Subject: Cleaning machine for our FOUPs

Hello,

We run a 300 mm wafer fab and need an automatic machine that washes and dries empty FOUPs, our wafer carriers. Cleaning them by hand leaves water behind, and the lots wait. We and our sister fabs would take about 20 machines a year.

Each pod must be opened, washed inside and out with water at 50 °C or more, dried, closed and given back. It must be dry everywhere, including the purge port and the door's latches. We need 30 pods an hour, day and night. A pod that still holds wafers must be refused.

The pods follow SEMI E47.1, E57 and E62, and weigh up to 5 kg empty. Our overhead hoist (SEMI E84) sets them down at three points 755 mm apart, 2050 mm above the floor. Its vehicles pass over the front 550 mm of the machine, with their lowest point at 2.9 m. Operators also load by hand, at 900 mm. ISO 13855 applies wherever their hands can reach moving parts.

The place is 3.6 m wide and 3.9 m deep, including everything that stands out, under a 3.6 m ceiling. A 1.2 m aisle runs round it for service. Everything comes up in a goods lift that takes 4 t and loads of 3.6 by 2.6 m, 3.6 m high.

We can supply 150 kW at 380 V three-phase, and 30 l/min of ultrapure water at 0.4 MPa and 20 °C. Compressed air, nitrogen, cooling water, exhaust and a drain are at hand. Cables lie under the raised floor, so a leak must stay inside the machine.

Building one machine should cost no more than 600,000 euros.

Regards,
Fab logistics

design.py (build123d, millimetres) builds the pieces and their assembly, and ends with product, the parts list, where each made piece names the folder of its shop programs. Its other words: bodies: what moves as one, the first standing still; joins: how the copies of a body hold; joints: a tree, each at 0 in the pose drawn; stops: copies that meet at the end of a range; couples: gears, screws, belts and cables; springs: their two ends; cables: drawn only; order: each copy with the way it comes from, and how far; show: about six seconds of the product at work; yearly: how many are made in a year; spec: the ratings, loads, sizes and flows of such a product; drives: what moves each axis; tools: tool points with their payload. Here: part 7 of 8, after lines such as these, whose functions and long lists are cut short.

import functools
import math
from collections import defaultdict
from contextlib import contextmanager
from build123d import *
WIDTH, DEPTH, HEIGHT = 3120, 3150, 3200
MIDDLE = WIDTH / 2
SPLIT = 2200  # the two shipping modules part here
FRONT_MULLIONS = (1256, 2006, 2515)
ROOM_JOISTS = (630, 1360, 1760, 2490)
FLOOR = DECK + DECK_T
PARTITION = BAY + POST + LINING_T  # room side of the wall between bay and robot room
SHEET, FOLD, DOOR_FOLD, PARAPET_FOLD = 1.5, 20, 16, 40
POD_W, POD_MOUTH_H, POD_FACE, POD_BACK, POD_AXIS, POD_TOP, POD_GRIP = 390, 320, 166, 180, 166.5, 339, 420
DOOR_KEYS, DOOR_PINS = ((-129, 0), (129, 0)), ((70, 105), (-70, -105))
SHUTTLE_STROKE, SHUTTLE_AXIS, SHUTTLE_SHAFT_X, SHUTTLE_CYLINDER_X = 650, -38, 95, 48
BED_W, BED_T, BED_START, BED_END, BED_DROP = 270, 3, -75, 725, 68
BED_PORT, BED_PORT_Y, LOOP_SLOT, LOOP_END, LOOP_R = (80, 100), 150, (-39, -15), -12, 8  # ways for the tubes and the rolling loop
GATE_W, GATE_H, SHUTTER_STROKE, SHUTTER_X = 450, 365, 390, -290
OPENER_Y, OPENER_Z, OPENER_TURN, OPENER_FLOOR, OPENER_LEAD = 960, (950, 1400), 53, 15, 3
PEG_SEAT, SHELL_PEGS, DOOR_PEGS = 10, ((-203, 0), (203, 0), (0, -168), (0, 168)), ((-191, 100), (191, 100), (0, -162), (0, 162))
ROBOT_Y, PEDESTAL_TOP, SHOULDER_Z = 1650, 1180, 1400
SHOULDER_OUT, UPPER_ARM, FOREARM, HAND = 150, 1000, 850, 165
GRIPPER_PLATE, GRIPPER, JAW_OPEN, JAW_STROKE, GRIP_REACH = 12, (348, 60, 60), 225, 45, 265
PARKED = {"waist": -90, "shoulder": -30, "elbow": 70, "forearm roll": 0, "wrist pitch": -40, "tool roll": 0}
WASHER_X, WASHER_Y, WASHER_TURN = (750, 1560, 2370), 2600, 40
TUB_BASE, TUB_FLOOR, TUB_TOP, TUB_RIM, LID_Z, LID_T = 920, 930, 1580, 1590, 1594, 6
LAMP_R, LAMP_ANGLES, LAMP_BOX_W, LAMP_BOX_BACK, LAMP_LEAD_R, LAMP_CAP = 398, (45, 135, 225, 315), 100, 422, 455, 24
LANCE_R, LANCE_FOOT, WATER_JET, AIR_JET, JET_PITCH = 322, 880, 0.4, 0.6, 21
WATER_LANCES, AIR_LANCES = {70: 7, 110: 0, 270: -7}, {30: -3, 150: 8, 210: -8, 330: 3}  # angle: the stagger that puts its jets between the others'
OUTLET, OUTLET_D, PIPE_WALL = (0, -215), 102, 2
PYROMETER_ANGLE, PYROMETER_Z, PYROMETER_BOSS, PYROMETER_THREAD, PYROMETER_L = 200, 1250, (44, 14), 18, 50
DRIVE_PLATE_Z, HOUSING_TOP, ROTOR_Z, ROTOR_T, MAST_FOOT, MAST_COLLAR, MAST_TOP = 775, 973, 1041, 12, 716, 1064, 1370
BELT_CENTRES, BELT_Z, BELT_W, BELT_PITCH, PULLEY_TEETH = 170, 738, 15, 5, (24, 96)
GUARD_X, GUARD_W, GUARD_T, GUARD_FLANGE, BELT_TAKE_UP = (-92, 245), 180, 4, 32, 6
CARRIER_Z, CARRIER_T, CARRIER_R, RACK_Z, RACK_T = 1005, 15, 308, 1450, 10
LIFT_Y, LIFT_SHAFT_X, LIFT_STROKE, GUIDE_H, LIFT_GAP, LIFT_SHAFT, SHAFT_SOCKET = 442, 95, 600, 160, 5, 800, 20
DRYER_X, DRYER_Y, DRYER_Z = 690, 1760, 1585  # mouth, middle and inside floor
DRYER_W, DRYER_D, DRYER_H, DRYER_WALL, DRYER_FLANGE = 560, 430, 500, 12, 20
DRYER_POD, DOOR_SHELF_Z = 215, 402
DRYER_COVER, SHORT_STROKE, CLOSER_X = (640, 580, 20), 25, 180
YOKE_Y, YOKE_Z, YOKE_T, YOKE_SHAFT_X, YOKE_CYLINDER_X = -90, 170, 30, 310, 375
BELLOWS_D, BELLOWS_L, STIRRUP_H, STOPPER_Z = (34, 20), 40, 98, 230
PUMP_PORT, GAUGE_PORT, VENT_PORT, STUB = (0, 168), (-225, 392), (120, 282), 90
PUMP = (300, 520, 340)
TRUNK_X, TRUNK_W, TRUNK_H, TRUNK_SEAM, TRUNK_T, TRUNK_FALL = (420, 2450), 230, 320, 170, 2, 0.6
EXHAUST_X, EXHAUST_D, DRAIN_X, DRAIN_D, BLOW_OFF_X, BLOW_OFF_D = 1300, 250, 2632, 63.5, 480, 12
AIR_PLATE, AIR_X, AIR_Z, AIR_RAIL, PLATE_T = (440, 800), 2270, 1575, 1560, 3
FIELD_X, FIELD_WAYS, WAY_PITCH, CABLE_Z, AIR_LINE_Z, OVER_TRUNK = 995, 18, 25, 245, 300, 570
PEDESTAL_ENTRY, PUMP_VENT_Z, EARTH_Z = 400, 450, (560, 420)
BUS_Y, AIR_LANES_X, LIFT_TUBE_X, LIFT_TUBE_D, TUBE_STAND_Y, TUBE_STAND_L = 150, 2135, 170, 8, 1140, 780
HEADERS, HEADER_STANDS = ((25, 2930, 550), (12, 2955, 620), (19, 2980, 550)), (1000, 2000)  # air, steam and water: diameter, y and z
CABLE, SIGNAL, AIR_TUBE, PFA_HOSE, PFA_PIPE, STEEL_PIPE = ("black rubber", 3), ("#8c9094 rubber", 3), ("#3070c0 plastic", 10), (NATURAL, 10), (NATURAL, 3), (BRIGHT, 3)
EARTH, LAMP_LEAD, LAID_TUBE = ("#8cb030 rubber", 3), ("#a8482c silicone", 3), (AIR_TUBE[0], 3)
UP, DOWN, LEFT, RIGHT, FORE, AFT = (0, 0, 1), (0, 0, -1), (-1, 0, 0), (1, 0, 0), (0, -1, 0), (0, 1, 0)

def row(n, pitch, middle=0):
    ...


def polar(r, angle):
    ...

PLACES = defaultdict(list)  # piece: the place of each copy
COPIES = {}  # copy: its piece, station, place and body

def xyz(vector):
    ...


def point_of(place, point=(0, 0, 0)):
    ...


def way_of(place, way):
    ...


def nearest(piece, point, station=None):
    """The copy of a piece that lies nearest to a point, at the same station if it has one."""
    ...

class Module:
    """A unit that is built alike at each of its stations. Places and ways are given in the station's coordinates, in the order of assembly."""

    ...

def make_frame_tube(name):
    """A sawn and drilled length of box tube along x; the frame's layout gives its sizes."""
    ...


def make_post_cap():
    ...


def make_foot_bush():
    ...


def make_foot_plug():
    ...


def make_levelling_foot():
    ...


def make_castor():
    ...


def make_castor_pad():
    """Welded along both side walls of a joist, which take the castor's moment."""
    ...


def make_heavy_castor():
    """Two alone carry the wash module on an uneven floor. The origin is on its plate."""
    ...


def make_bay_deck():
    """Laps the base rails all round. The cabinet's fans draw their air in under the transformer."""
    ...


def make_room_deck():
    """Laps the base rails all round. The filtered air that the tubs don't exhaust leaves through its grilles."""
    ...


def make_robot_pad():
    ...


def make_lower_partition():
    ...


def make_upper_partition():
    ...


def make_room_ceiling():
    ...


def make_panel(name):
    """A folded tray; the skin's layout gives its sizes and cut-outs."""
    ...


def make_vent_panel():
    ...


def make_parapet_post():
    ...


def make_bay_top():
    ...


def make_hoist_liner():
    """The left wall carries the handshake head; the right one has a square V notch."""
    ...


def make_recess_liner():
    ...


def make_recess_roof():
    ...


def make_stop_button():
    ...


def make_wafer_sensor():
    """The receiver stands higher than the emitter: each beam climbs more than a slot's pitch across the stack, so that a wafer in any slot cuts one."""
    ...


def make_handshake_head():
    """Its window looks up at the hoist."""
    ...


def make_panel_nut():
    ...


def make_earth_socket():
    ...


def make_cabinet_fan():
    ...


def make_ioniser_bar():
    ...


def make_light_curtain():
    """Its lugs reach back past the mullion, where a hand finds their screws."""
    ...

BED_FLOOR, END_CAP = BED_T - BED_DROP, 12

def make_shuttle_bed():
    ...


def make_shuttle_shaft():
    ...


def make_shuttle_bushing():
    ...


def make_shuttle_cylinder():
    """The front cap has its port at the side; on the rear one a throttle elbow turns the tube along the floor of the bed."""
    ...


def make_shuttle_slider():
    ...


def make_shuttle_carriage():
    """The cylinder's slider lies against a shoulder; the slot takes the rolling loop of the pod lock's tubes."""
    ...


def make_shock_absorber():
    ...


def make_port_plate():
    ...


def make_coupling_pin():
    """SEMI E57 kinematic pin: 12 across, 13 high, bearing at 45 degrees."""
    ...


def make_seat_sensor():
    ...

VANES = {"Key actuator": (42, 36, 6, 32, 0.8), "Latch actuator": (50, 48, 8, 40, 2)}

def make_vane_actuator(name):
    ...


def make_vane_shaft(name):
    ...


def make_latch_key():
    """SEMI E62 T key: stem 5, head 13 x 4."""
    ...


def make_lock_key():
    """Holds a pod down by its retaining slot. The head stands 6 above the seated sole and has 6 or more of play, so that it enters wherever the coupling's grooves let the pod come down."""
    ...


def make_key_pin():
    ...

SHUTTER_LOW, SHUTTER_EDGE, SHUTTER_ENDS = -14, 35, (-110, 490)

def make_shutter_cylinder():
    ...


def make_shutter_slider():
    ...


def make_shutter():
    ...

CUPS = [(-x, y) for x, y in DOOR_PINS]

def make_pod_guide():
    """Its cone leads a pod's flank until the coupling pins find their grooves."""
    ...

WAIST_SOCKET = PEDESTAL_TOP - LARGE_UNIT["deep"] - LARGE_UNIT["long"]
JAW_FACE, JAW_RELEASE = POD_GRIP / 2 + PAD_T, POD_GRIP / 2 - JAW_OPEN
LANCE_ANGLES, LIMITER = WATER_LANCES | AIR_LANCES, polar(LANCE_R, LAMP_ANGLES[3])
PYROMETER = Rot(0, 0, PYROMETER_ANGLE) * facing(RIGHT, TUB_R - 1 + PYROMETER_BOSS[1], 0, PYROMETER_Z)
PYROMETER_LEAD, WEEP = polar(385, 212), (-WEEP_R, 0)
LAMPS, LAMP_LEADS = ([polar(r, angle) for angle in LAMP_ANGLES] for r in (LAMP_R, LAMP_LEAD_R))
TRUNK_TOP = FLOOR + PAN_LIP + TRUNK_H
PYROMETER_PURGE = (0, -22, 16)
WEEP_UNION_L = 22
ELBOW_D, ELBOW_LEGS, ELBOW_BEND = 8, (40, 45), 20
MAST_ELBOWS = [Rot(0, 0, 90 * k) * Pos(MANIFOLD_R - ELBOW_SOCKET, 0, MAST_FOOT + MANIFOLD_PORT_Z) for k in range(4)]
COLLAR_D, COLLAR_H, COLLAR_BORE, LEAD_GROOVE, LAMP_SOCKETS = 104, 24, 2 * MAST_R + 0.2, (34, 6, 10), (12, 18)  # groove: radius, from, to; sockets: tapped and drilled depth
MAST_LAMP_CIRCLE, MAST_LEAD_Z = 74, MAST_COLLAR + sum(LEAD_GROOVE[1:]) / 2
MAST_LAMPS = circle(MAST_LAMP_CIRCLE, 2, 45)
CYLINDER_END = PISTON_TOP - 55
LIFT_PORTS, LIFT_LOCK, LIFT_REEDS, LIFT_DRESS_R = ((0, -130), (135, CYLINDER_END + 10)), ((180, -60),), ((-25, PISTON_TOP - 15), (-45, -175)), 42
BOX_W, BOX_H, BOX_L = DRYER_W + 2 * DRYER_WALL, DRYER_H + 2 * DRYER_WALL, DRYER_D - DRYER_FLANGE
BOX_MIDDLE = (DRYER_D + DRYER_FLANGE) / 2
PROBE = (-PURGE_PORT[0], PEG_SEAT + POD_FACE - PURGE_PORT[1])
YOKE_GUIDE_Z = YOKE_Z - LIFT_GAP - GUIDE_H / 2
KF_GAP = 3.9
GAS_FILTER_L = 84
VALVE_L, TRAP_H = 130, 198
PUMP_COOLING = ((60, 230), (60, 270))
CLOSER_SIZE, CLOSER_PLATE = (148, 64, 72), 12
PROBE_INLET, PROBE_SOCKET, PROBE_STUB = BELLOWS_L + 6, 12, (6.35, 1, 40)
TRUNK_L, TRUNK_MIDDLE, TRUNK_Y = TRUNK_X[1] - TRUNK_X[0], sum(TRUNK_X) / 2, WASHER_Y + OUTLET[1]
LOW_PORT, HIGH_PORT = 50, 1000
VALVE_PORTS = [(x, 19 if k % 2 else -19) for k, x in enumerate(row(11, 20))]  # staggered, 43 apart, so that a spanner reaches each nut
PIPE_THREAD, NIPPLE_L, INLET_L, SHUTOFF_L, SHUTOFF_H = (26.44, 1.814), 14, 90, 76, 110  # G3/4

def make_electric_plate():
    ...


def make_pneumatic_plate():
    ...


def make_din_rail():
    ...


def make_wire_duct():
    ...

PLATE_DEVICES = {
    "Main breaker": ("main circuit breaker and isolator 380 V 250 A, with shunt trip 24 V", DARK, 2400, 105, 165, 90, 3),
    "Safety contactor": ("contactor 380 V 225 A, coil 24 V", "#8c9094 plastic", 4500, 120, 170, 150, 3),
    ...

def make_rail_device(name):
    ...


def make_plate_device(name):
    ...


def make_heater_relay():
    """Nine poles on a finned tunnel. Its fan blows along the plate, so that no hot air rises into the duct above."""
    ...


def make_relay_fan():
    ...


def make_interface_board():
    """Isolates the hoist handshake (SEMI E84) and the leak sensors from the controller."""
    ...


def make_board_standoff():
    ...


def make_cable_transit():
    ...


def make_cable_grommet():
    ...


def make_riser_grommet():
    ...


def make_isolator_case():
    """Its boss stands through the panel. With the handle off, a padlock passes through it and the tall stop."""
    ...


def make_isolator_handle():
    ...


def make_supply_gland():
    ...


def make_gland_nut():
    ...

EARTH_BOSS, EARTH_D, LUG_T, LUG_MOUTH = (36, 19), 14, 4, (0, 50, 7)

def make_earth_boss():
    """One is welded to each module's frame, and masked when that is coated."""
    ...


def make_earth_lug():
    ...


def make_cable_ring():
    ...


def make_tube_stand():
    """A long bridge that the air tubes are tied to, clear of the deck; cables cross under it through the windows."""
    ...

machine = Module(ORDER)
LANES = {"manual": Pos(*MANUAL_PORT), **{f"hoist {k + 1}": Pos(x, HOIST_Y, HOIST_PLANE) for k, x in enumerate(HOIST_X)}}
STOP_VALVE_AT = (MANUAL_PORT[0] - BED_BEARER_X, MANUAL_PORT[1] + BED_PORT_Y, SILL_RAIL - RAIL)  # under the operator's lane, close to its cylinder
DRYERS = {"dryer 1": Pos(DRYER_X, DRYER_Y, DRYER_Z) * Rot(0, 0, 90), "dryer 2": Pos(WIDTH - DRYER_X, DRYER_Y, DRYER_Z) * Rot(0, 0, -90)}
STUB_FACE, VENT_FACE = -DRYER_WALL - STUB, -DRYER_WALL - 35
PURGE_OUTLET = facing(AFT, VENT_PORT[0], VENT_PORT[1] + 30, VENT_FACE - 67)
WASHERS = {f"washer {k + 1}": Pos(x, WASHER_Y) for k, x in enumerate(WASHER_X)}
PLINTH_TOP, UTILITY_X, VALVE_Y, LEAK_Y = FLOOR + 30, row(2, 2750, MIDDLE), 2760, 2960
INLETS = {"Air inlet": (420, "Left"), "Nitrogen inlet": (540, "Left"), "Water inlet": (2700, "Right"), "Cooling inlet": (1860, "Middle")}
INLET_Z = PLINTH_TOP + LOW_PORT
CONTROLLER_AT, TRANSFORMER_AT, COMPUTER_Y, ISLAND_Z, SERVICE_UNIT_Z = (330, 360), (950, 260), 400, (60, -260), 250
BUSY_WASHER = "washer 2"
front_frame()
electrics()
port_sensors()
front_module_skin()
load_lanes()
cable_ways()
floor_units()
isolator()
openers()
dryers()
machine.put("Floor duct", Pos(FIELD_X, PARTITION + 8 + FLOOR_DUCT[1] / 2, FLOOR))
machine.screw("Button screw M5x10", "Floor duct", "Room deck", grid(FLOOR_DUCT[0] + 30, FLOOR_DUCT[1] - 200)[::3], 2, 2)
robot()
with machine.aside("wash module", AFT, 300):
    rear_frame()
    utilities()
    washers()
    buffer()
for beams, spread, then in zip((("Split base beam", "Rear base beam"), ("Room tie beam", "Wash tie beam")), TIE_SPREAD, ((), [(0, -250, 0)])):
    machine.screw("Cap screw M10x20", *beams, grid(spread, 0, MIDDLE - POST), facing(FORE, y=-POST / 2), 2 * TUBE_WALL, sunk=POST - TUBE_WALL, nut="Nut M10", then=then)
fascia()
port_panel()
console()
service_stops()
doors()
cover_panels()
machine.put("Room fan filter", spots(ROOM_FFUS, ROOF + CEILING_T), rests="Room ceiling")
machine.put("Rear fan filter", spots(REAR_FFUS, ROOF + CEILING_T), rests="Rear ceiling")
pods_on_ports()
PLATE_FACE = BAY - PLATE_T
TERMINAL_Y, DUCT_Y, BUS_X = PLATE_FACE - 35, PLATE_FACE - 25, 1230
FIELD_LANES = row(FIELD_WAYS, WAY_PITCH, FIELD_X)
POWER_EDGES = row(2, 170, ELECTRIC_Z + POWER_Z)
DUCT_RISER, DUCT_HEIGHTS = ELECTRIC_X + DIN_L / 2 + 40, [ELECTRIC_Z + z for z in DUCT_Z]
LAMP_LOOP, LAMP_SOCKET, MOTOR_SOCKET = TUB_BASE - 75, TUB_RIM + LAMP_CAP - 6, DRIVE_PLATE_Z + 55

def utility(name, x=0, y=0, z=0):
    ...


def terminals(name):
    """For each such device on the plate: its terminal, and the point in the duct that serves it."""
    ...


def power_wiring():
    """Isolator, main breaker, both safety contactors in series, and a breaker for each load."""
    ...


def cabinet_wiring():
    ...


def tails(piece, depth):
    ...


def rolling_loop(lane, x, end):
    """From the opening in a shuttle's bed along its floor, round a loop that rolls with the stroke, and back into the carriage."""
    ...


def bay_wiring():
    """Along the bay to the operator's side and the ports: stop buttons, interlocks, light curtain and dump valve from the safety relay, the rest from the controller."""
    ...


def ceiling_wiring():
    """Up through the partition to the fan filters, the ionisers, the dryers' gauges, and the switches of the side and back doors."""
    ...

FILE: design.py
def field_wiring():
    """From the field terminals down to the deck, through the partition and along the floor duct."""
    def over_trunk(x, *rest):
        return x, OVER_TRUNK, rest

    def dryer_feeds(origin, hand):
        pump, mat = (point_of(origin, point) for point in ((hand * PUMP[0] / 2, 390, FLOOR + 120 - DRYER_Z), (hand * (BOX_W / 2 + 6), BOX_MIDDLE, 60)))
        return [(12, 1290, pump[0], pump[2], [pump]), (7, 1330, mat[0], 400, [(*mat[:2], 400), mat])]

    def lamp_tail(k):
        """Up behind a lamp's box, and over the rim into its cap."""
        return [(*LAMP_LEADS[k], LAMP_LOOP), (*LAMP_LEADS[k], LAMP_SOCKET), (*polar(LAMP_R + 10, LAMP_ANGLES[k]), LAMP_SOCKET)]

    def lamps(x):
        u, v = x + LAMP_LEADS[2][0], WASHER_Y + LAMP_LEADS[2][1]
        return over_trunk(u, (u, v, OVER_TRUNK), *((x + a, WASHER_Y + b, z) for a, b, z in lamp_tail(2)[1:]))

    def motor(x):
        riser = x + GUARD_X[1] + 11
        return over_trunk(riser, (riser, WASHER_Y, OVER_TRUNK), (riser, WASHER_Y, MOTOR_SOCKET), (x + BELT_CENTRES + 37, WASHER_Y, MOTOR_SOCKET))

    socket = OVER_TRUNK - PLINTH_TOP
    left, middle, right = WASHER_X
    to_robot = (20, 1365, MIDDLE, PEDESTAL_ENTRY, [(MIDDLE, ROBOT_Y, PEDESTAL_ENTRY), (MIDDLE, ROBOT_Y, WAIST_SOCKET)])
    lug = point_of(PLACES["Earth lug"][1], LUG_MOUTH)
    to_wash_frame, (pump, mats), spare = (EARTH_D, lug[1], lug[0], lug[2], []), dryer_feeds(DRYERS["dryer 1"], -1), None
    # diameter, y at which it leaves its lane, x at which it rises, height to which it rises, and the rest of its way
    feeds = [pump, spare, mats,
             (16, 2040, *over_trunk(UTILITY_X[0], utility("Steam generator", y=-150, z=socket))),
             (18, 2070, *over_trunk(UTILITY_X[0] + 120, *(utility("Air heater", *point) for point in ((120, -130, socket), (0, -130, socket), (0, -130, 1190), (0, -65, 1190))))),
             (12, 2095, *lamps(left)), (10, 2188, *motor(left)), to_wash_frame, (12, 2160, *lamps(middle)), (10, 2140, *motor(middle)),
             (12, 2085, *lamps(right)), (10, 2068, *motor(right)), spare,
             (36, 2042, *over_trunk(UTILITY_X[1], utility("Water heater", y=-250, z=socket))), spare, to_robot, *dryer_feeds(DRYERS["dryer 2"], 1)[::-1]]
    for lane, feed in ((lane, feed) for lane, feed in zip(FIELD_LANES, feeds) if feed):
        d, y, x, z, rest = feed
        start = [(CONTROLLER_AT[0] + 230, 450, 400), (lane, 450, 400), (lane, 575, 400)] if feed is to_robot else [(lane, TERMINAL_Y, POWER_EDGES[0])]
        kind = EARTH if feed is to_wash_frame else LAMP_LEAD if rest[-1][2] == LAMP_SOCKET else CABLE
        machine.line(d, kind, *start, (*start[-1][:2], CABLE_Z), (lane, y, CABLE_Z), (x, y, CABLE_Z), (x, y, z), *rest)

    washer, dryer = Module(None, WASHERS), Module(None, DRYERS)
    for a, b in ((2, 1), (1, 0), (0, 3)):
        washer.line(8, LAMP_LEAD, *lamp_tail(a)[::-1], *lamp_tail(b))
    washer.line(4, LAMP_LEAD, *lamp_tail(2)[:0:-1], (*LAMP_LEADS[2], MAST_FOOT - 60), (0, 0, MAST_FOOT - 60), (0, 0, MAST_LEAD_Z))
    for x, y in MAST_LAMPS:
        washer.line(2, LAMP_LEAD, (0, 0, MAST_LEAD_Z), (x, y, MAST_LEAD_Z), (x, y, MAST_COLLAR + COLLAR_H - 8))
    # a second layer in the floor duct: the tubs' cut-outs go to the safety relay; pyrometers, leak sensors and the heaters' contacts to the 24 V terminal strip
    level, drop, high = CABLE_Z + 25, BUS_X + 10, OVER_TRUNK + 20
    sensors = [("Safety relay", 5, x - 15, OVER_TRUNK, [(x - 15, y - 60, OVER_TRUNK), (x, y, OVER_TRUNK), (x, y, z)]) for x, y, z in tails("Tub thermostat", 50)]
    for origin in WASHERS.values():
        (x, y, _), tail, bend = point_of(origin, PYROMETER_LEAD), *(point_of(origin * PYROMETER, (0, 0, PYROMETER_L + out)) for out in (0, 25))
        sensors.append(("Terminal strip", 5, x + 30, high, [(x + 30, y - 60, high), (x, y + 3, high), (x, y + 3, TUB_FLOOR + 50), (*bend[:2], PYROMETER_Z - 80), bend, tail]))
    for x, y, z in tails("Leak sensor", -5):
        if y > SPLIT:
            sensors.append(("Terminal strip", 4, x, OVER_TRUNK, [(x, 2650, OVER_TRUNK), (x, 2650, z), (x, y - 18, z)]))
        else:
            sensors.append(("Terminal strip", 4, x, z, [(x, y + 18, z)]))
    for heater, way in (("Steam generator", [(40, -150, socket)]), ("Water heater", [(-50, -250, socket)]),
                        ("Air heater", [(140, -150, socket + 20), (0, -150, socket + 20), (0, -150, 1220), (0, -65, 1220)])):
        x, _, z = utility(heater, *way[0])
        sensors.append(("Terminal strip", 6, x, z, [utility(heater, *point) for point in way]))
    for k, (device, d, x, z, rest) in enumerate(sensors):
        lane, turn = FIELD_X + 140 + 6 * k, 2104 + 5 * (k % 5)
        machine.line(d, SIGNAL, *terminals(device)[0], (drop, DUCT_Y, DUCT_HEIGHTS[0]), (drop, DUCT_Y, 500), (lane, DUCT_Y + 18, 400), (lane, DUCT_Y + 18, level), (lane, turn, level),
                     (x, turn, level), (x, turn, z), *rest)
    mat, over = BOX_W / 2 + 6, DRYER_H + 40
    dryer.line(7, CABLE, (-mat, BOX_MIDDLE, DRYER_H - 60), (-mat, BOX_MIDDLE, over), (mat, BOX_MIDDLE, over), (mat, BOX_MIDDLE, DRYER_H - 60))


def process_lines():
    air, nitrogen, water, cooling = (x for x, _ in INLETS.values())
    behind = DEPTH - SHEET - INLET_L
    for d, kind, heater, housing, out in ((19, PFA_PIPE, "Water heater", "Water filter", 275), (25, STEEL_PIPE, "Air heater", "Air filter", 100)):
        machine.line(d, kind, utility(housing, z=650), utility(housing, z=HIGH_PORT), utility(heater, y=out, z=HIGH_PORT))
    # both heaters come before their filters, and all the water passes its shutoff valve first
    shut, cold_water, cold_air = behind - SHUTOFF_L, utility("Water heater", -108, 175, LOW_PORT), utility("Air heater", 100, 0, 120)
    machine.line(19, PFA_PIPE, (water, shut, INLET_Z), (water, *cold_water[1:]), cold_water)
    machine.line(25, STEEL_PIPE, (air, behind, INLET_Z), (air, shut, INLET_Z), (air, *cold_air[1:]), cold_air)
    feed, steam = (utility("Steam generator", 108, 110, z) for z in (120, 480))
    machine.line(10, PFA_PIPE, (water, shut, INLET_Z), (water, 2515, INLET_Z), (water, 2515, 540), (380, 2515, 540), (380, *feed[1:]), feed)

    # the relief valve blows off into the trunk
    relief = [utility("Steam generator", *point) for point in ((17, 0, 1040), (75, 0, 1040), (75, -180, 1040), (75, -180, 550))]
    machine.line(BLOW_OFF_D, STEEL_PIPE, *relief, (BLOW_OFF_X, TRUNK_Y, relief[-1][2]), (BLOW_OFF_X, TRUNK_Y, TRUNK_TOP - TRUNK_T))
    # three headers behind the valve manifolds
    hot_water, hot_air = utility("Water filter", -80, 0, LOW_PORT), utility("Air filter", 80, 0, LOW_PORT)
    (air_d, *air_run), (steam_d, *steam_run), (water_d, *water_run) = HEADERS
    headers = ((air_d, STEEL_PIPE, [hot_air, (360, *hot_air[1:]), (360, *air_run)]),
               (steam_d, STEEL_PIPE, [steam, (350, *steam[1:]), (350, steam_run[0], steam[2]), (350, *steam_run)]),
               (water_d, PFA_PIPE, [hot_water, (2780, *hot_water[1:]), (2780, *water_run)]))
    for x in WASHER_X:
        for inlet, (d, kind, source) in zip(row(3, 70, x), headers):
            _, y, z = source[-1]
            machine.line(d, kind, *source, (inlet, y, z), (inlet, y, PLINTH_TOP + 45), (inlet, VALVE_Y + 48, PLINTH_TOP + 45))
    washer, valves = Module(None, WASHERS), VALVE_Y - WASHER_Y
    users = sorted([(*polar(LANCE_R, angle), LANCE_FOOT + stagger, 10) for angle, stagger in LANCE_ANGLES.items()]
                   + [(*point_of(elbow, (ELBOW_LEGS[0], 0, -ELBOW_LEGS[1])), ELBOW_D) for elbow in MAST_ELBOWS], key=lambda user: user[0] - user[1] / 8)
    for (u, v), (x, y, foot, d) in zip(VALVE_PORTS, users):
        round_downpipe = [(OUTLET_D, OUTLET[1], 640)] if y < OUTLET[1] else []
        washer.line(d, PFA_HOSE, (u, valves + v, PLINTH_TOP + 98), (u, valves + v, min(540, foot - 190)), *round_downpipe, (x, y, foot - 14 * d), (x, y, foot))
    # a spindle's weep tube ends over the drip pan; a branch of the nearest air lance's hose blows the pyrometer's window dry
    washer.line(6, PFA_PIPE, (*WEEP, TUB_BASE - WEEP_UNION_L), (*WEEP, TUB_BASE - 60), (GUARD_X[0] - 18, 0, TUB_BASE - 100), (GUARD_X[0] - 18, 0, FLOOR))
    nipple, lance = point_of(PYROMETER, PYROMETER_PURGE), min(AIR_LANCES, key=lambda angle: abs(angle - PYROMETER_ANGLE))
    (x, y), tee = PYROMETER_LEAD, LANCE_FOOT + AIR_LANCES[lance] - 20
    washer.line(4, PFA_PIPE, (*polar(LANCE_R, lance), tee), (x, y - 5, tee), (x, y - 5, TUB_FLOOR + 50), (*nipple[:2], nipple[2] - 50), nipple)

    # nitrogen to the dryers, their pumps' exhaust to the trunk, and cooling water to and from the pumps
    for origin, end, hand in zip(DRYERS.values(), TRUNK_X, (-1, 1)):
        x, y, z = point_of(origin, (*VENT_PORT, VENT_FACE - 85))
        machine.line(6.35, STEEL_PIPE, (nitrogen, behind, INLET_Z), (nitrogen, 2640, INLET_Z), (nitrogen, 2640, OVER_TRUNK), (nitrogen, SPLIT, OVER_TRUNK),
                     (nitrogen, 2060, 700), (x, 2060, 700), (x, y, 700), (x, y, z))
        x, y, z = point_of(origin, (0, PUMP_PORT[1] + 340, FLOOR + PUMP[2] + 30 - DRYER_Z))
        drop = end + (125 if hand > 0 else -85)
        machine.line(25, STEEL_PIPE, (x, y, z), (x, y, 680), (drop, TRUNK_Y, 680), (drop, TRUNK_Y, PUMP_VENT_Z), (end, TRUNK_Y, PUMP_VENT_Z))
        for port, shift, start in zip(PUMP_COOLING, row(2, 10), ([(cooling, shut, INLET_Z)], [(cooling - out, behind + 25, INLET_Z) for out in (27, 60)])):
            (x, y, z), u, high = point_of(origin, (port[0], PUMP_PORT[1] + port[1], FLOOR + PUMP[2] + 20 - DRYER_Z)), start[-1][0], OVER_TRUNK + 40 + shift
            over_pan = [(u, SPLIT + 105, high), *((MIDDLE + hand * 1070, v, high) for v in (SPLIT + 105, SPLIT - 140))]  # it leaves the pan only behind its pump's kerb
            machine.line(8, PFA_PIPE, *start, (u, 2640, INLET_Z), (u, 2640, high), *over_pan, (x, y, high), (x, y, z))
    y, z = DRYER_D + DRYER_WALL + PROBE_INLET, VENT_FACE - 67
    Module(None, DRYERS).line(6, PFA_HOSE, point_of(PURGE_OUTLET, (0, 0, GAS_FILTER_L)), (VENT_PORT[0], y, z), (PROBE[0], y, z), (PROBE[0], y, PROBE[1] - PROBE_SOCKET - PROBE_STUB[2], "probe"))


def alongside(corners, offset):
    """The corners of a line that starts at an offset from another, and stays beside it without a twist."""
    points, offset = [Vector(corner) for corner in corners], Vector(offset)
    legs, way = [(b - a).normalized() for a, b in zip(points, points[1:])], []
    for point, before, after in zip(points, [legs[0], *legs], [*legs, legs[-1]]):
        offset -= before * (offset.dot(after) / (1 + before.dot(after)))
        way.append(xyz(point + offset))
        offset -= after * offset.dot(after)
    return way


def lift_feed(corners):
    """A lift's two working tubes, 8 x 6, run on either side of its multi-core tube, and part from it under the cylinder."""
    cylinder = COPIES[nearest("Lift cylinder", corners[-1])]["place"]
    ways = [alongside(corners, (0, side * LIFT_TUBE_D, 0)) for side in (-1, 1)]
    machine.line(LIFT_TUBE_D, AIR_TUBE, *corners)
    rod_side = point_of(cylinder, (*polar(LIFT_DRESS_R, LIFT_PORTS[1][0] + 180), CYLINDER_END))
    for way, (angle, port) in zip(sorted(ways, key=lambda way: math.dist(way[-1], rod_side)), LIFT_PORTS):
        (x, y, z), beside = way[-1], polar(LIFT_DRESS_R, angle)
        machine.line(LIFT_TUBE_D, AIR_TUBE, *way[:-1], (x, y, z - 280), *(point_of(cylinder, (*beside, level)) for level in (CYLINDER_END - 160, port)))


def air_lines():
    """Twin and multi-core tubes from the lower valve island, each in its lane through the partition."""
    y, island = PLATE_FACE - 35, AIR_Z + ISLAND_Z[1] - 55

    def from_below(turn, origin, point):
        x, v, z = point_of(origin, point)
        return turn or v, x, ([(x, v, AIR_LINE_Z + LIFT_TUBE_D)] if turn else []) + [(x, v, z)]

    def washer_tubes(x, turns):
        pilots, lift, cylinder = x + 88, x + LIFT_TUBE_X, WASHER_Y + LIFT_Y
        return [(turns[0], pilots, [(pilots, turns[0], OVER_TRUNK), (pilots, 2590, OVER_TRUNK), (pilots, 2590, PLINTH_TOP + 45), (pilots, VALVE_Y - 85, PLINTH_TOP + 45)]),
                (turns[1], lift, [(lift, turns[1], OVER_TRUNK), (lift, 2600, OVER_TRUNK), (lift, 2600, FLOOR + 5), (lift, cylinder, FLOOR + 5), (x, cylinder, FLOOR + 5),
                                  (x, cylinder, TUB_RIM - GUIDE_H + CYLINDER_END)])]

    def pilot(valve, turn, aside=30):
        x, v, z = point_of(PLACES["Shutoff valve"][valve], (0, SHUTOFF_H, -SHUTOFF_L / 2))
        return turn, x + aside, [(x + aside, turn, OVER_TRUNK + 15), (x + aside, v, OVER_TRUNK + 15), (x, v, z + 60), (x, v, z)]

    beside = MIDDLE + 15  # the gripper's twin tube enters the pedestal beside the robot's cable, and joins the arm's hybrid cable at the waist
    gripper = (1180, beside, [(beside, 1400, PEDESTAL_ENTRY), (beside, ROBOT_Y, PEDESTAL_ENTRY), (beside, ROBOT_Y, WAIST_SOCKET)])
    key, cylinder_end = -OPENER_FLOOR - VANES["Latch actuator"][1], YOKE_GUIDE_Z - GUIDE_H / 2 + CYLINDER_END
    tubes = [from_below(0, PLACES["Opener table"][0], (*DOOR_KEYS[0], key)), gripper, from_below(0, DRYERS["dryer 1"], (-YOKE_CYLINDER_X, YOKE_Y, cylinder_end)),
             *washer_tubes(WASHER_X[0], (1960, 1975)), *washer_tubes(WASHER_X[1], (1990, 2005)), pilot(1, 2018),
             *washer_tubes(WASHER_X[2], (2150, 2130)), pilot(0, 2090),
             from_below(1200, DRYERS["dryer 2"], (YOKE_CYLINDER_X, YOKE_Y, cylinder_end)), from_below(0, PLACES["Opener table"][1], (*DOOR_KEYS[1], key))]
    for lane, (turn, x, rest) in zip(row(len(tubes), 9, AIR_LANES_X), tubes):
        stacked = LIFT_TUBE_D * (xyz(rest[-1]) in tails("Lift cylinder", -CYLINDER_END))  # a lift's multi-core lies on one of its working tubes
        way = [(lane, y + stacked, island), *((u, v, AIR_LINE_Z + stacked) for u, v in ((lane, y + stacked), (lane, turn), (x, turn))), *rest]
        if stacked:
            lift_feed(way)
        else:
            machine.line(8, AIR_TUBE, *way)
    for lane, (x, v, z) in zip(row(2, 126, AIR_LANES_X), tails("Seat sensor", 14)[len(LANES):]):
        machine.line(4, SIGNAL, (lane, y, island), *((*corner, AIR_LINE_Z + 6) for corner in ((lane, y), (lane, v), (x, v))), (x, v, z))
    inlet, lane, unit = INLETS["Air inlet"][0], AIR_X - 215, AIR_Z + SERVICE_UNIT_Z
    machine.line(10, AIR_TUBE, (inlet, DEPTH - SHEET - INLET_L, INLET_Z), (inlet, 2640, INLET_Z), (inlet, 2640, OVER_TRUNK), (inlet, 2150, OVER_TRUNK), (inlet, 2150, 325),
                 (lane, 2150, 325), (lane, y, 325), (lane, y, unit), (AIR_X - 95, y, unit))
    levels = [unit, *(AIR_Z + z for z in ISLAND_Z)]
    for upper, lower, half in zip(levels, levels[1:], (75, 55)):
        machine.line(10, AIR_TUBE, (AIR_X, y, upper - half), (AIR_X, y, lower + 55))
    Module(None, DRYERS).line(8, AIR_TUBE, *[(side * YOKE_CYLINDER_X, YOKE_Y, cylinder_end - drop) for side, drop in ((-1, 0), (-1, 130), (1, 130), (1, 0))])
    for (angle, _), aside in zip(LIFT_PORTS, (-2 * LIFT_TUBE_D, 0)):  # both working tubes are teed to a dryer's second cylinder
        u, v = polar(LIFT_DRESS_R, angle)
        Module(None, DRYERS).line(LIFT_TUBE_D, AIR_TUBE, *[(side * YOKE_CYLINDER_X + u, YOKE_Y + v + aside * low, cylinder_end - 20 - 110 * low) for side, low in ((-1, 0), (-1, 1), (1, 1), (1, 0))])
    tables = Module(None, dict(enumerate(PLACES["Opener table"])))
    tables.line(6, AIR_TUBE, (*DOOR_KEYS[0], key), (*DOOR_KEYS[0], -150), (0, 110, -200), (*DOOR_KEYS[1], -150), (*DOOR_KEYS[1], key))
    for cup, (x, y) in zip(CUPS, DOOR_KEYS):  # the core that carries the ejector's vacuum
        tables.line(4, AIR_TUBE, (x, y, key - 18), (x, y, -130), (*cup, -130), (*cup, -22))

def lane_tubes():
    """From the upper valve island to both ends of each shuttle's cylinder, to its pod lock and to its shutter."""
    face, level, floor = PLATE_FACE - PLATE_DEVICES["Valve island"][5], AIR_Z + ISLAND_Z[0], BED_FLOOR + 2.5
    outlets, cap = iter(row(20, 18, AIR_X)), BED_START + END_CAP / 2
    to_front = [*((x, y, floor) for x, y in ((10, BED_PORT_Y + 5), (10, 85), (-70, 0), (-70, cap), (-5, cap))), (SHUTTLE_CYLINDER_X - 14, cap, SHUTTLE_AXIS)]
    to_rear = [(x, y, floor) for x, y in ((20, BED_PORT_Y - 5), (20, 215), (SHUTTLE_CYLINDER_X, 300), (SHUTTLE_CYLINDER_X, BED_END - END_CAP))]
    for k, (lane, origin) in enumerate(LANES.items()):
        ways = [(2, rolling_loop(lane, x, math.sqrt(21**2 - x**2))) for x in (-20, -17)]
        ways += [(4, [point_of(origin, point) for point in way]) for way in (to_front, to_rear)]
        for n, (d, way) in enumerate(ways):
            (x, y, z), u, front, high = way[0], next(outlets), 440 - 6 * n, level - 40 + 8 * k
            over = [(x, front, high), (x, y, high + 200)] if z > high else [(FRONT_MULLIONS[1], front, high), (FRONT_MULLIONS[1], y, z - 170 - 6 * n), (x, y, z - 170 - 6 * n)]
            if lane == "manual" and d == 4:
                (valve, _, seat), (w, _, deep, _) = STOP_VALVE_AT, PLATE_DEVICES["Shuttle stop valve"][3:]
                machine.line(d, AIR_TUBE, (valve + w / 2, y, seat - deep / 2), (x, y, seat - deep / 2), *way)
                over, way = over[:-1], [(valve, *over[-1][1:]), (valve, y, seat - deep)]
            machine.line(d, AIR_TUBE, (u, face, high), (u, front, high), *over, *way)
    # twin tube and reed lead of each shutter pass the partition with the others and rise on its room side
    for k, origin in enumerate(LANES.values()):
        x, _, z = point_of(origin, (SHUTTER_X, 0, 0))
        for n, (d, kind) in enumerate(((6, AIR_TUBE), (3, SIGNAL))):
            riser, high, behind, port = AIR_X + 20 + 16 * k + 8 * n, 1740 + 16 * k + 8 * n, PARTITION + 22, x - 10 + 14 * n
            machine.line(d, kind, (riser, face, level - 48), (riser, face - 70, level - 48), (riser, face - 70, AIR_LINE_Z), (riser, behind, AIR_LINE_Z), (riser, behind, high), (port, behind, high),
                         (port, behind, z + SHUTTER_ENDS[z < high]))


def dryer_tubes():
    """The multi-core tube parts under the front lift cylinder: to the valves and the probe, and through a hanging loop to the cylinders on the cover."""
    foot, valve, top = YOKE_GUIDE_Z - GUIDE_H / 2 + CYLINDER_END + 20, STUB_FACE - KF_GAP - VALVE_L / 2, YOKE_Z + YOKE_T + CLOSER_SIZE[1]
    for (station, origin), side in zip(DRYERS.items(), (-1, 1)):
        dryer, x, loop = Module(None, {station: origin}), side * YOKE_CYLINDER_X, side * (YOKE_CYLINDER_X + 60)
        start, probe, stopper = (x, YOKE_Y + 37, foot), DRYER_D + DRYER_WALL + STIRRUP_H + 25, -DRYER_COVER[2] - STIRRUP_H - 25
        dryer.line(4, AIR_TUBE, start, (x, PUMP_PORT[1] + 100, foot), (x, PUMP_PORT[1] + 100, -330), (0, PUMP_PORT[1] + 100, -330), (0, PUMP_PORT[1] + 100, valve - 31))
        dryer.line(4, AIR_TUBE, start, (x, VENT_PORT[1], foot), (x, VENT_PORT[1], -300), (VENT_PORT[0] + 40, VENT_PORT[1] + 20, -300), (VENT_PORT[0] + 40, VENT_PORT[1], VENT_FACE - 82))
        dryer.line(4, AIR_TUBE, start, (x, probe, foot), (x, probe, PROBE[1]), (PROBE[0] + side * 18, probe, PROBE[1]))
        way = [start, (x, 110, foot), (loop, 110, -400), (loop, 110, YOKE_Z + 60), (loop, 10, YOKE_Z + 60), (loop, 10, YOKE_Z - LIFT_STROKE / 2 - 60),
               (loop, YOKE_Y, YOKE_Z - LIFT_STROKE / 2 - 60), (loop, YOKE_Y, top + 60, "lift")]
        for closer in row(2, 2 * CLOSER_X):
            dryer.line(4, AIR_TUBE, *way, (closer, YOKE_Y, top + 60, "lift"), (closer, YOKE_Y, top, "lift"))
        dryer.line(4, AIR_TUBE, *way, (0, stopper, top + 60, "cover"), (0, stopper, STOPPER_Z + 18, "cover"))


def lift_tubes():
    """Under each lift cylinder the multi-core tube sends a core up to the rod lock, and its signal pairs to the reed switches."""
    cylinder = Module(None, dict(enumerate(PLACES["Lift cylinder"])))
    for d, kind, fittings in ((4, AIR_TUBE, LIFT_LOCK), (3, SIGNAL, LIFT_REEDS)):
        for angle, z in fittings:
            beside = polar(LIFT_DRESS_R, angle)
            cylinder.line(d, kind, (0, 0, CYLINDER_END - 50), (*beside, CYLINDER_END - 15), (*beside, z))


power_wiring()
cabinet_wiring()
bay_wiring()
ceiling_wiring()
field_wiring()
process_lines()
air_lines()
lane_tubes()
dryer_tubes()
lift_tubes()


def pose(*angles):
    """The robot's joints, from its six angles."""
    return {f"robot {joint}": round(angle - parked, 3) for (joint, parked), angle in zip(PARKED.items(), angles)}


def reach(x, y, z, heading, back=0, above=0):
    """The robot's joints with its grip `back` short of a point and `above` it; the hand is level, and points along a heading."""
    hand = Pos(x - MIDDLE, y - ROBOT_Y, z + above - SHOULDER_Z) * Rot(0, 0, heading) * Pos(-HAND - GRIP_REACH - back, 0)
    u, v, up = hand.position
    out = math.hypot(u, v) - SHOULDER_OUT
    span = math.hypot(out, up)
    waist = (math.degrees(math.atan2(v, u)) + 270) % 360 - 270
    shoulder = math.degrees(math.atan2(out, up) - math.acos((UPPER_ARM**2 + span**2 - FOREARM**2) / (2 * UPPER_ARM * span)))
    elbow = math.degrees(math.asin((UPPER_ARM**2 + FOREARM**2 - span**2) / (2 * UPPER_ARM * FOREARM)))
    wrist = (Rot(0, 0, waist) * Rot(0, shoulder + elbow, 0)).inverse() * hand
    ahead, side, rise = way_of(wrist, RIGHT)
    roll, pitch = math.degrees(math.atan(-side / rise)), math.copysign(math.degrees(math.acos(ahead)), -rise)
    _, across, tilt = way_of((Rot(roll, 0, 0) * Rot(0, pitch, 0)).inverse() * wrist, AFT)
    return pose(waist, shoulder, elbow, roll, pitch, math.degrees(math.atan2(tilt, across)))


def each(stations, joint, value):
    return {f"{station} {joint}": value for station in stations}


JAWS, KEYS = ("robot left", "robot right"), [f"opener {n} {side}" for n in (1, 2) for side in ("left", "right")]
AT_OPENER = (ROOM_JOISTS[0], OPENER_Y, OPENER_Z[0] + POD_FACE, -90 - OPENER_TURN)
AT_DRYER = (DRYER_X - DRYER_POD, DRYER_Y, DRYER_Z + PEG_SEAT + POD_FACE, 180)
AT_WASHER = (WASHER_X[0], WASHER_Y, CARRIER_Z + LIFT_STROKE + PEG_SEAT + POD_FACE, 90 + WASHER_TURN)
WASHER_ENTRY, DRYER_ENTRY, OVER_DOOR = (550, 40), (470, 20), 60  # short of the seat, and above it
# Taught points on the way, past the dryer's lift and the operator's lane
TUCKED, AIMED, TURNED = pose(-150, -40, 75, -20, 5, 35), pose(-185, -50, 75, -40, 5, 35), pose(-240, -45, 70, -10, -30, -5)
LOWERED, DUCKED = pose(-125, -20, 70, -5, -55, 5), pose(-150, 40, 55, 0, -85, 0)
PUSHERS = [f"{dryer} {joint}" for dryer in DRYERS for joint in ("cover", "stopper", "probe")]
HOME, FREE_WASHERS = pose(*PARKED.values()), [washer for washer in WASHERS if washer != BUSY_WASHER]
OUTER_LANES, INNER_LANES = ("manual", "hoist 3"), ("hoist 1", "hoist 2")
SHOW, SHOW_SPIN = [], 600  # degrees a second


def play(seconds, *moves):
    for move in moves:
        spun = SHOW_SPIN * (sum(step["seconds"] for step in SHOW) + seconds / len(moves))
        SHOW.append({"move": {**move, f"{BUSY_WASHER} rotor": round(spun)}, "seconds": round(seconds / len(moves), 4), "steady": True})


def way_in(seat, back, above):
    """Straight in over the pegs, and down onto them."""
    return [*(reach(*seat, back * k / 4, above) for k in range(4, -1, -1)), reach(*seat)]


def visit(way, **meanwhile):
    play(0.55, *way)
    play(0.2, {**each(JAWS, "jaw", JAW_RELEASE), **meanwhile}, {**each(JAWS, "jaw", 0), **dict.fromkeys(meanwhile, 0)})
    play(0.45, *way[-2::-1])


play(0.3, {**each(LANES, "pod lock", 90), **each(LANES, "shutter", SHUTTER_STROKE), **dict.fromkeys(PUSHERS, SHORT_STROKE), "flap": 90})
play(0.6, {**each(OUTER_LANES, "shuttle", SHUTTLE_STROKE), **each((*DRYERS, *FREE_WASHERS), "lift", LIFT_STROKE)})
play(0.4, {**TUCKED, "manual shutter": 0}, AIMED, TURNED)
visit(way_in(AT_WASHER, *WASHER_ENTRY))
play(0.4, TURNED, {**AIMED, **each(FREE_WASHERS, "lift", 0)})
visit(way_in(AT_DRYER, *DRYER_ENTRY))
play(0.5, AIMED, TUCKED, HOME, LOWERED, DUCKED)
visit([reach(*AT_OPENER, above=OVER_DOOR * k / 3) for k in range(3, -1, -1)], **each(KEYS, "key", 90))
play(0.3, DUCKED, LOWERED, HOME)
play(0.4, {**each(DRYERS, "lift", 0), **each(INNER_LANES, "shuttle", SHUTTLE_STROKE), **each(FREE_WASHERS, "rotor", 240), "manual shutter": SHUTTER_STROKE})
play(0.4, {**each(LANES, "shuttle", 0), **dict.fromkeys(PUSHERS, 0), **each(FREE_WASHERS, "rotor", 480)})
play(0.4, {**each(LANES, "pod lock", 0), **each(LANES, "shutter", 0), **each(FREE_WASHERS, "rotor", 720), "flap": 0})


# ================================================================ assembly
if __name__ == "__main__":
    assembly = Compound(children=[
        *[place * make_frame_tube("Front base rail") for place in PLACES["Front base rail"]],  # Front base rail
        *[place * make_frame_tube("Left bay post") for place in PLACES["Left bay post"]],  # Left bay post
        *[place * make_frame_tube("Bay base rail") for place in PLACES["Bay base rail"]],  # Bay base rail
        *[place * make_frame_tube("Left wall post") for place in PLACES["Left wall post"]],  # Left wall post
        *[place * make_frame_tube("Room base rail") for place in PLACES["Room base rail"]],  # Room base rail
        *[place * make_frame_tube("Left room post") for place in PLACES["Left room post"]],  # Left room post
        *[place * make_frame_tube("Right bay post") for place in PLACES["Right bay post"]],  # Right bay post
        *[place * make_frame_tube("Right wall post") for place in PLACES["Right wall post"]],  # Right wall post
        *[place * make_frame_tube("Right room post") for place in PLACES["Right room post"]],  # Right room post
        *[place * make_frame_tube("Wall base beam") for place in PLACES["Wall base beam"]],  # Wall base beam
        *[place * make_frame_tube("Split base beam") for place in PLACES["Split base beam"]],  # Split base beam
        *[place * make_frame_tube("Bay joist") for place in PLACES["Bay joist"]],  # Bay joist
        *[place * make_frame_tube("Room joist") for place in PLACES["Room joist"]],  # Room joist
        *[place * make_frame_tube("Left front mullion") for place in PLACES["Left front mullion"]],  # Left front mullion
        *[place * make_frame_tube("Middle front mullion") for place in PLACES["Middle front mullion"]],  # Middle front mullion
        *[place * make_frame_tube("Right front mullion") for place in PLACES["Right front mullion"]],  # Right front mullion
        *[place * make_frame_tube("Wall mullion") for place in PLACES["Wall mullion"]],  # Wall mullion
        *[place * make_frame_tube("Cover rail") for place in PLACES["Cover rail"]],  # Cover rail
        *[place * make_frame_tube("Sill rail") for place in PLACES["Sill rail"]],  # Sill rail
        *[place * make_frame_tube("Gate rail") for place in PLACES["Gate rail"]],  # Gate rail
        *[place * make_frame_tube("Lane bearer") for place in PLACES["Lane bearer"]],  # Lane bearer
        *[place * make_frame_tube("Left wall rail") for place in PLACES["Left wall rail"]],  # Left wall rail
        *[place * make_frame_tube("Right wall rail") for place in PLACES["Right wall rail"]],  # Right wall rail
        *[place * make_frame_tube("Head rail") for place in PLACES["Head rail"]],  # Head rail
        *[place * make_frame_tube("Wall lane beam") for place in PLACES["Wall lane beam"]],  # Wall lane beam
        *[place * make_frame_tube("Bay side rail") for place in PLACES["Bay side rail"]],  # Bay side rail
        *[place * make_frame_tube("Front lane beam") for place in PLACES["Front lane beam"]],  # Front lane beam
        *[place * make_frame_tube("Eaves rail") for place in PLACES["Eaves rail"]],  # Eaves rail
        *[place * make_frame_tube("Step beam") for place in PLACES["Step beam"]],  # Step beam
        *[place * make_frame_tube("Left side mullion") for place in PLACES["Left side mullion"]],  # Left side mullion
        *[place * make_frame_tube("Hinge stile") for place in PLACES["Hinge stile"]],  # Hinge stile
        *[place * make_frame_tube("Room side rail") for place in PLACES["Room side rail"]],  # Room side rail
        *[place * make_frame_tube("Right side mullion") for place in PLACES["Right side mullion"]],  # Right side mullion
        *[place * make_frame_tube("Left opener leg") for place in PLACES["Left opener leg"]],  # Left opener leg
        *[place * make_frame_tube("Right opener leg") for place in PLACES["Right opener leg"]],  # Right opener leg
        *[place * make_frame_tube("Dryer leg") for place in PLACES["Dryer leg"]],  # Dryer leg
        *[place * make_frame_tube("Dryer bearer") for place in PLACES["Dryer bearer"]],  # Dryer bearer
        *[place * make_frame_tube("Ceiling beam") for place in PLACES["Ceiling beam"]],  # Ceiling beam
        *[place * make_frame_tube("Room tie beam") for place in PLACES["Room tie beam"]],  # Room tie beam
        *[place * make_frame_tube("Room ceiling rail") for place in PLACES["Room ceiling rail"]],  # Room ceiling rail
        *[place * make_frame_tube("Room ceiling joist") for place in PLACES["Room ceiling joist"]],  # Room ceiling joist
        *[place * make_frame_tube("Rear base beam") for place in PLACES["Rear base beam"]],  # Rear base beam
        *[place * make_frame_tube("Left split post") for place in PLACES["Left split post"]],  # Left split post
        *[place * make_frame_tube("Rear base rail") for place in PLACES["Rear base rail"]],  # Rear base rail
        *[place * make_frame_tube("Left back post") for place in PLACES["Left back post"]],  # Left back post
        *[place * make_frame_tube("Right split post") for place in PLACES["Right split post"]],  # Right split post
        *[place * make_frame_tube("Right back post") for place in PLACES["Right back post"]],  # Right back post
        *[place * make_frame_tube("Back base rail") for place in PLACES["Back base rail"]],  # Back base rail
        *[place * make_frame_tube("Middle back post") for place in PLACES["Middle back post"]],  # Middle back post
        *[place * make_frame_tube("Middle base rail") for place in PLACES["Middle base rail"]],  # Middle base rail
        *[place * make_frame_tube("Rear joist") for place in PLACES["Rear joist"]],  # Rear joist
        *[place * make_frame_tube("Tub leg") for place in PLACES["Tub leg"]],  # Tub leg
        *[place * make_frame_tube("Tub beam") for place in PLACES["Tub beam"]],  # Tub beam
        *[place * make_frame_tube("Back rail") for place in PLACES["Back rail"]],  # Back rail
        *[place * make_frame_tube("Lift rail") for place in PLACES["Lift rail"]],  # Lift rail
        *[place * make_frame_tube("Upper back rail") for place in PLACES["Upper back rail"]],  # Upper back rail
        *[place * make_frame_tube("Shelf rail") for place in PLACES["Shelf rail"]],  # Shelf rail
        *[place * make_frame_tube("Tub bearer") for place in PLACES["Tub bearer"]],  # Tub bearer
        *[place * make_frame_tube("Wash tie beam") for place in PLACES["Wash tie beam"]],  # Wash tie beam
        *[place * make_frame_tube("Rear ceiling rail") for place in PLACES["Rear ceiling rail"]],  # Rear ceiling rail
        *[place * make_robot_pad() for place in PLACES["Robot pad"]],  # Robot pad
        *[place * make_bay_deck() for place in PLACES["Bay deck"]],  # Bay deck
        *[place * make_room_deck() for place in PLACES["Room deck"]],  # Room deck
        *[place * make_recess_liner() for place in PLACES["Recess liner"]],  # Recess liner
        *[place * make_recess_roof() for place in PLACES["Recess roof"]],  # Recess roof
        *[place * make_hoist_liner() for place in PLACES["Hoist liner"]],  # Hoist liner
        *[place * make_lower_partition() for place in PLACES["Lower partition"]],  # Lower partition
        *[place * make_upper_partition() for place in PLACES["Upper partition"]],  # Upper partition
        *[place * make_bay_top() for place in PLACES["Bay top"]],  # Bay top
        *[place * make_room_ceiling() for place in PLACES["Room ceiling"]],  # Room ceiling
        *[place * make_post_cap() for place in PLACES["Post cap"]],  # Post cap
        *[place * make_foot_plug() for place in PLACES["Foot plug"]],  # Foot plug
        *[place * make_levelling_foot() for place in PLACES["Levelling foot"]],  # Levelling foot
        *[place * make_foot_bush() for place in PLACES["Foot bush"]],  # Foot bush
        *[place * make_castor() for place in PLACES["Castor"]],  # Castor
        *[place * make_castor_pad() for place in PLACES["Castor pad"]],  # Castor pad
        *[place * make_heavy_castor() for place in PLACES["Heavy castor"]],  # Heavy castor
        *[place * make_earth_boss() for place in PLACES["Earth boss"]],  # Earth boss
        *[place * make_earth_lug() for place in PLACES["Earth lug"]],  # Earth lug
        *[place * make_electric_plate() for place in PLACES["Electric plate"]],  # Electric plate
        *[place * make_din_rail() for place in PLACES["DIN rail"]],  # DIN rail
        *[place * make_wire_duct() for place in PLACES["Wire duct"]],  # Wire duct
        *[place * make_rail_device("Controller") for place in PLACES["Controller"]],  # Controller
        *[place * make_rail_device("Safety relay") for place in PLACES["Safety relay"]],  # Safety relay
        *[place * make_rail_device("Power supply") for place in PLACES["Power supply"]],  # Power supply
        *[place * make_rail_device("Terminal strip") for place in PLACES["Terminal strip"]],  # Terminal strip
        *[place * make_rail_device("Branch breakers") for place in PLACES["Branch breakers"]],  # Branch breakers
        *[place * make_rail_device("Lamp relays") for place in PLACES["Lamp relays"]],  # Lamp relays
        *[place * make_rail_device("Lamp contactors") for place in PLACES["Lamp contactors"]],  # Lamp contactors
        *[place * make_heater_relay() for place in PLACES["Heater relay"]],  # Heater relay
        *[place * make_relay_fan() for place in PLACES["Relay fan"]],  # Relay fan
        *[place * make_plate_device("Load breakers") for place in PLACES["Load breakers"]],  # Load breakers
        *[place * make_plate_device("Servo drive") for place in PLACES["Servo drive"]],  # Servo drive
        *[place * make_plate_device("Safety contactor") for place in PLACES["Safety contactor"]],  # Safety contactor
        *[place * make_plate_device("Main breaker") for place in PLACES["Main breaker"]],  # Main breaker
        *[place * make_plate_device("Field terminals") for place in PLACES["Field terminals"]],  # Field terminals
        *[place * make_board_standoff() for place in PLACES["Board standoff"]],  # Board standoff
        *[place * make_interface_board() for place in PLACES["Interface board"]],  # Interface board
        *[place * make_pneumatic_plate() for place in PLACES["Pneumatic plate"]],  # Pneumatic plate
        *[place * make_plate_device("Valve island") for place in PLACES["Valve island"]],  # Valve island
        *[place * make_plate_device("Air service unit") for place in PLACES["Air service unit"]],  # Air service unit
        *[place * make_panel("Room parapet") for place in PLACES["Room parapet"]],  # Room parapet
        *[place * make_parapet_post() for place in PLACES["Parapet post"]],  # Parapet post
        *[place * make_panel("Long parapet") for place in PLACES["Long parapet"]],  # Long parapet
        *[place * make_panel("Step panel") for place in PLACES["Step panel"]],  # Step panel
        *[place * make_vent_panel() for place in PLACES["Vent panel"]],  # Vent panel
        *[place * make_panel("Bay middle panel") for place in PLACES["Bay middle panel"]],  # Bay middle panel
        *[place * make_panel("Bay top panel") for place in PLACES["Bay top panel"]],  # Bay top panel
        *[place * make_panel("Bay right panel") for place in PLACES["Bay right panel"]],  # Bay right panel
        *[place * make_panel("Room low panel") for place in PLACES["Room low panel"]],  # Room low panel
        *[place * make_panel("Room middle panel") for place in PLACES["Room middle panel"]],  # Room middle panel
        *[place * make_panel("Room right panel") for place in PLACES["Room right panel"]],  # Room right panel
        *[place * make_panel("Room top panel") for place in PLACES["Room top panel"]],  # Room top panel
        *[place * make_cabinet_fan() for place in PLACES["Cabinet fan"]],  # Cabinet fan
        *[place * make_stop_button() for place in PLACES["Stop button"]],  # Stop button
        *[place * make_panel_nut() for place in PLACES["Panel nut"]],  # Panel nut
        *[place * make_earth_socket() for place in PLACES["Earth socket"]],  # Earth socket
        *[place * make_wafer_sensor() for place in PLACES["Wafer sensor"]],  # Wafer sensor
        *[place * make_handshake_head() for place in PLACES["Handshake head"]],  # Handshake head
        *[place * make_light_curtain() for place in PLACES["Light curtain"]],  # Light curtain
        *[place * make_shuttle_bed() for place in PLACES["Shuttle bed"]],  # Shuttle bed
        *[place * make_shock_absorber() for place in PLACES["Shock absorber"]],  # Shock absorber
        *[place * make_port_plate() for place in PLACES["Port plate"]],  # Port plate
        *[place * make_coupling_pin() for place in PLACES["Coupling pin"]],  # Coupling pin
        *[place * make_pod_guide() for place in PLACES["Pod guide"]],  # Pod guide
        *[place * make_seat_sensor() for place in PLACES["Seat sensor"]],  # Seat sensor
        *[place * make_vane_actuator("Key actuator") for place in PLACES["Key actuator"]],  # Key actuator
        *[place * make_vane_shaft("Key actuator") for place in PLACES["Key actuator shaft"]],  # Key actuator shaft
        *[place * make_vane_actuator("Latch actuator") for place in PLACES["Latch actuator"]],  # Latch actuator
        *[place * make_vane_shaft("Latch actuator") for place in PLACES["Latch actuator shaft"]],  # Latch actuator shaft
        *[place * make_latch_key() for place in PLACES["Latch key"]],  # Latch key
        *[place * make_lock_key() for place in PLACES["Lock key"]],  # Lock key
        *[place * make_key_pin() for place in PLACES["Key pin"]],  # Key pin
        *[place * make_shuttle_carriage() for place in PLACES["Shuttle carriage"]],  # Shuttle carriage
        *[place * make_shuttle_bushing() for place in PLACES["Shuttle bushing"]],  # Shuttle bushing
        *[place * make_shuttle_shaft() for place in PLACES["Shuttle shaft"]],  # Shuttle shaft
        *[place * make_shuttle_slider() for place in PLACES["Shuttle slider"]],  # Shuttle slider
        *[place * make_shuttle_cylinder() for place in PLACES["Shuttle cylinder"]],  # Shuttle cylinder
        *[place * make_shutter_cylinder() for place in PLACES["Shutter cylinder"]],  # Shutter cylinder
        *[place * make_shutter_slider() for place in PLACES["Shutter slider"]],  # Shutter slider
        *[place * make_shutter() for place in PLACES["Shutter"]],  # Shutter
        *[place * make_supply_gland() for place in PLACES["Supply gland"]],  # Supply gland
        *[place * make_isolator_case() for place in PLACES["Isolator case"]],  # Isolator case
        *[place * make_isolator_handle() for place in PLACES["Isolator handle"]],  # Isolator handle
        *[place * make_gland_nut() for place in PLACES["Gland nut"]],  # Gland nut
        *[place * make_cable_ring() for place in PLACES["Cable ring"]],  # Cable ring
        *[place * make_tube_stand() for place in PLACES["Tube stand"]],  # Tube stand
        *[place * make_cable_transit() for place in PLACES["Cable transit"]],  # Cable transit
        *[place * make_cable_grommet() for place in PLACES["Cable grommet"]],  # Cable grommet
        *[place * make_riser_grommet() for place in PLACES["Riser grommet"]],  # Riser grommet
        *[place * make_ioniser_bar() for place in PLACES["Ioniser bar"]],  # Ioniser bar
        *[place * make_plate_device("Computer") for place in PLACES["Computer"]],  # Computer
        *[place * make_plate_device("Shuttle stop valve") for place in PLACES["Shuttle stop valve"]],  # Shuttle stop valve
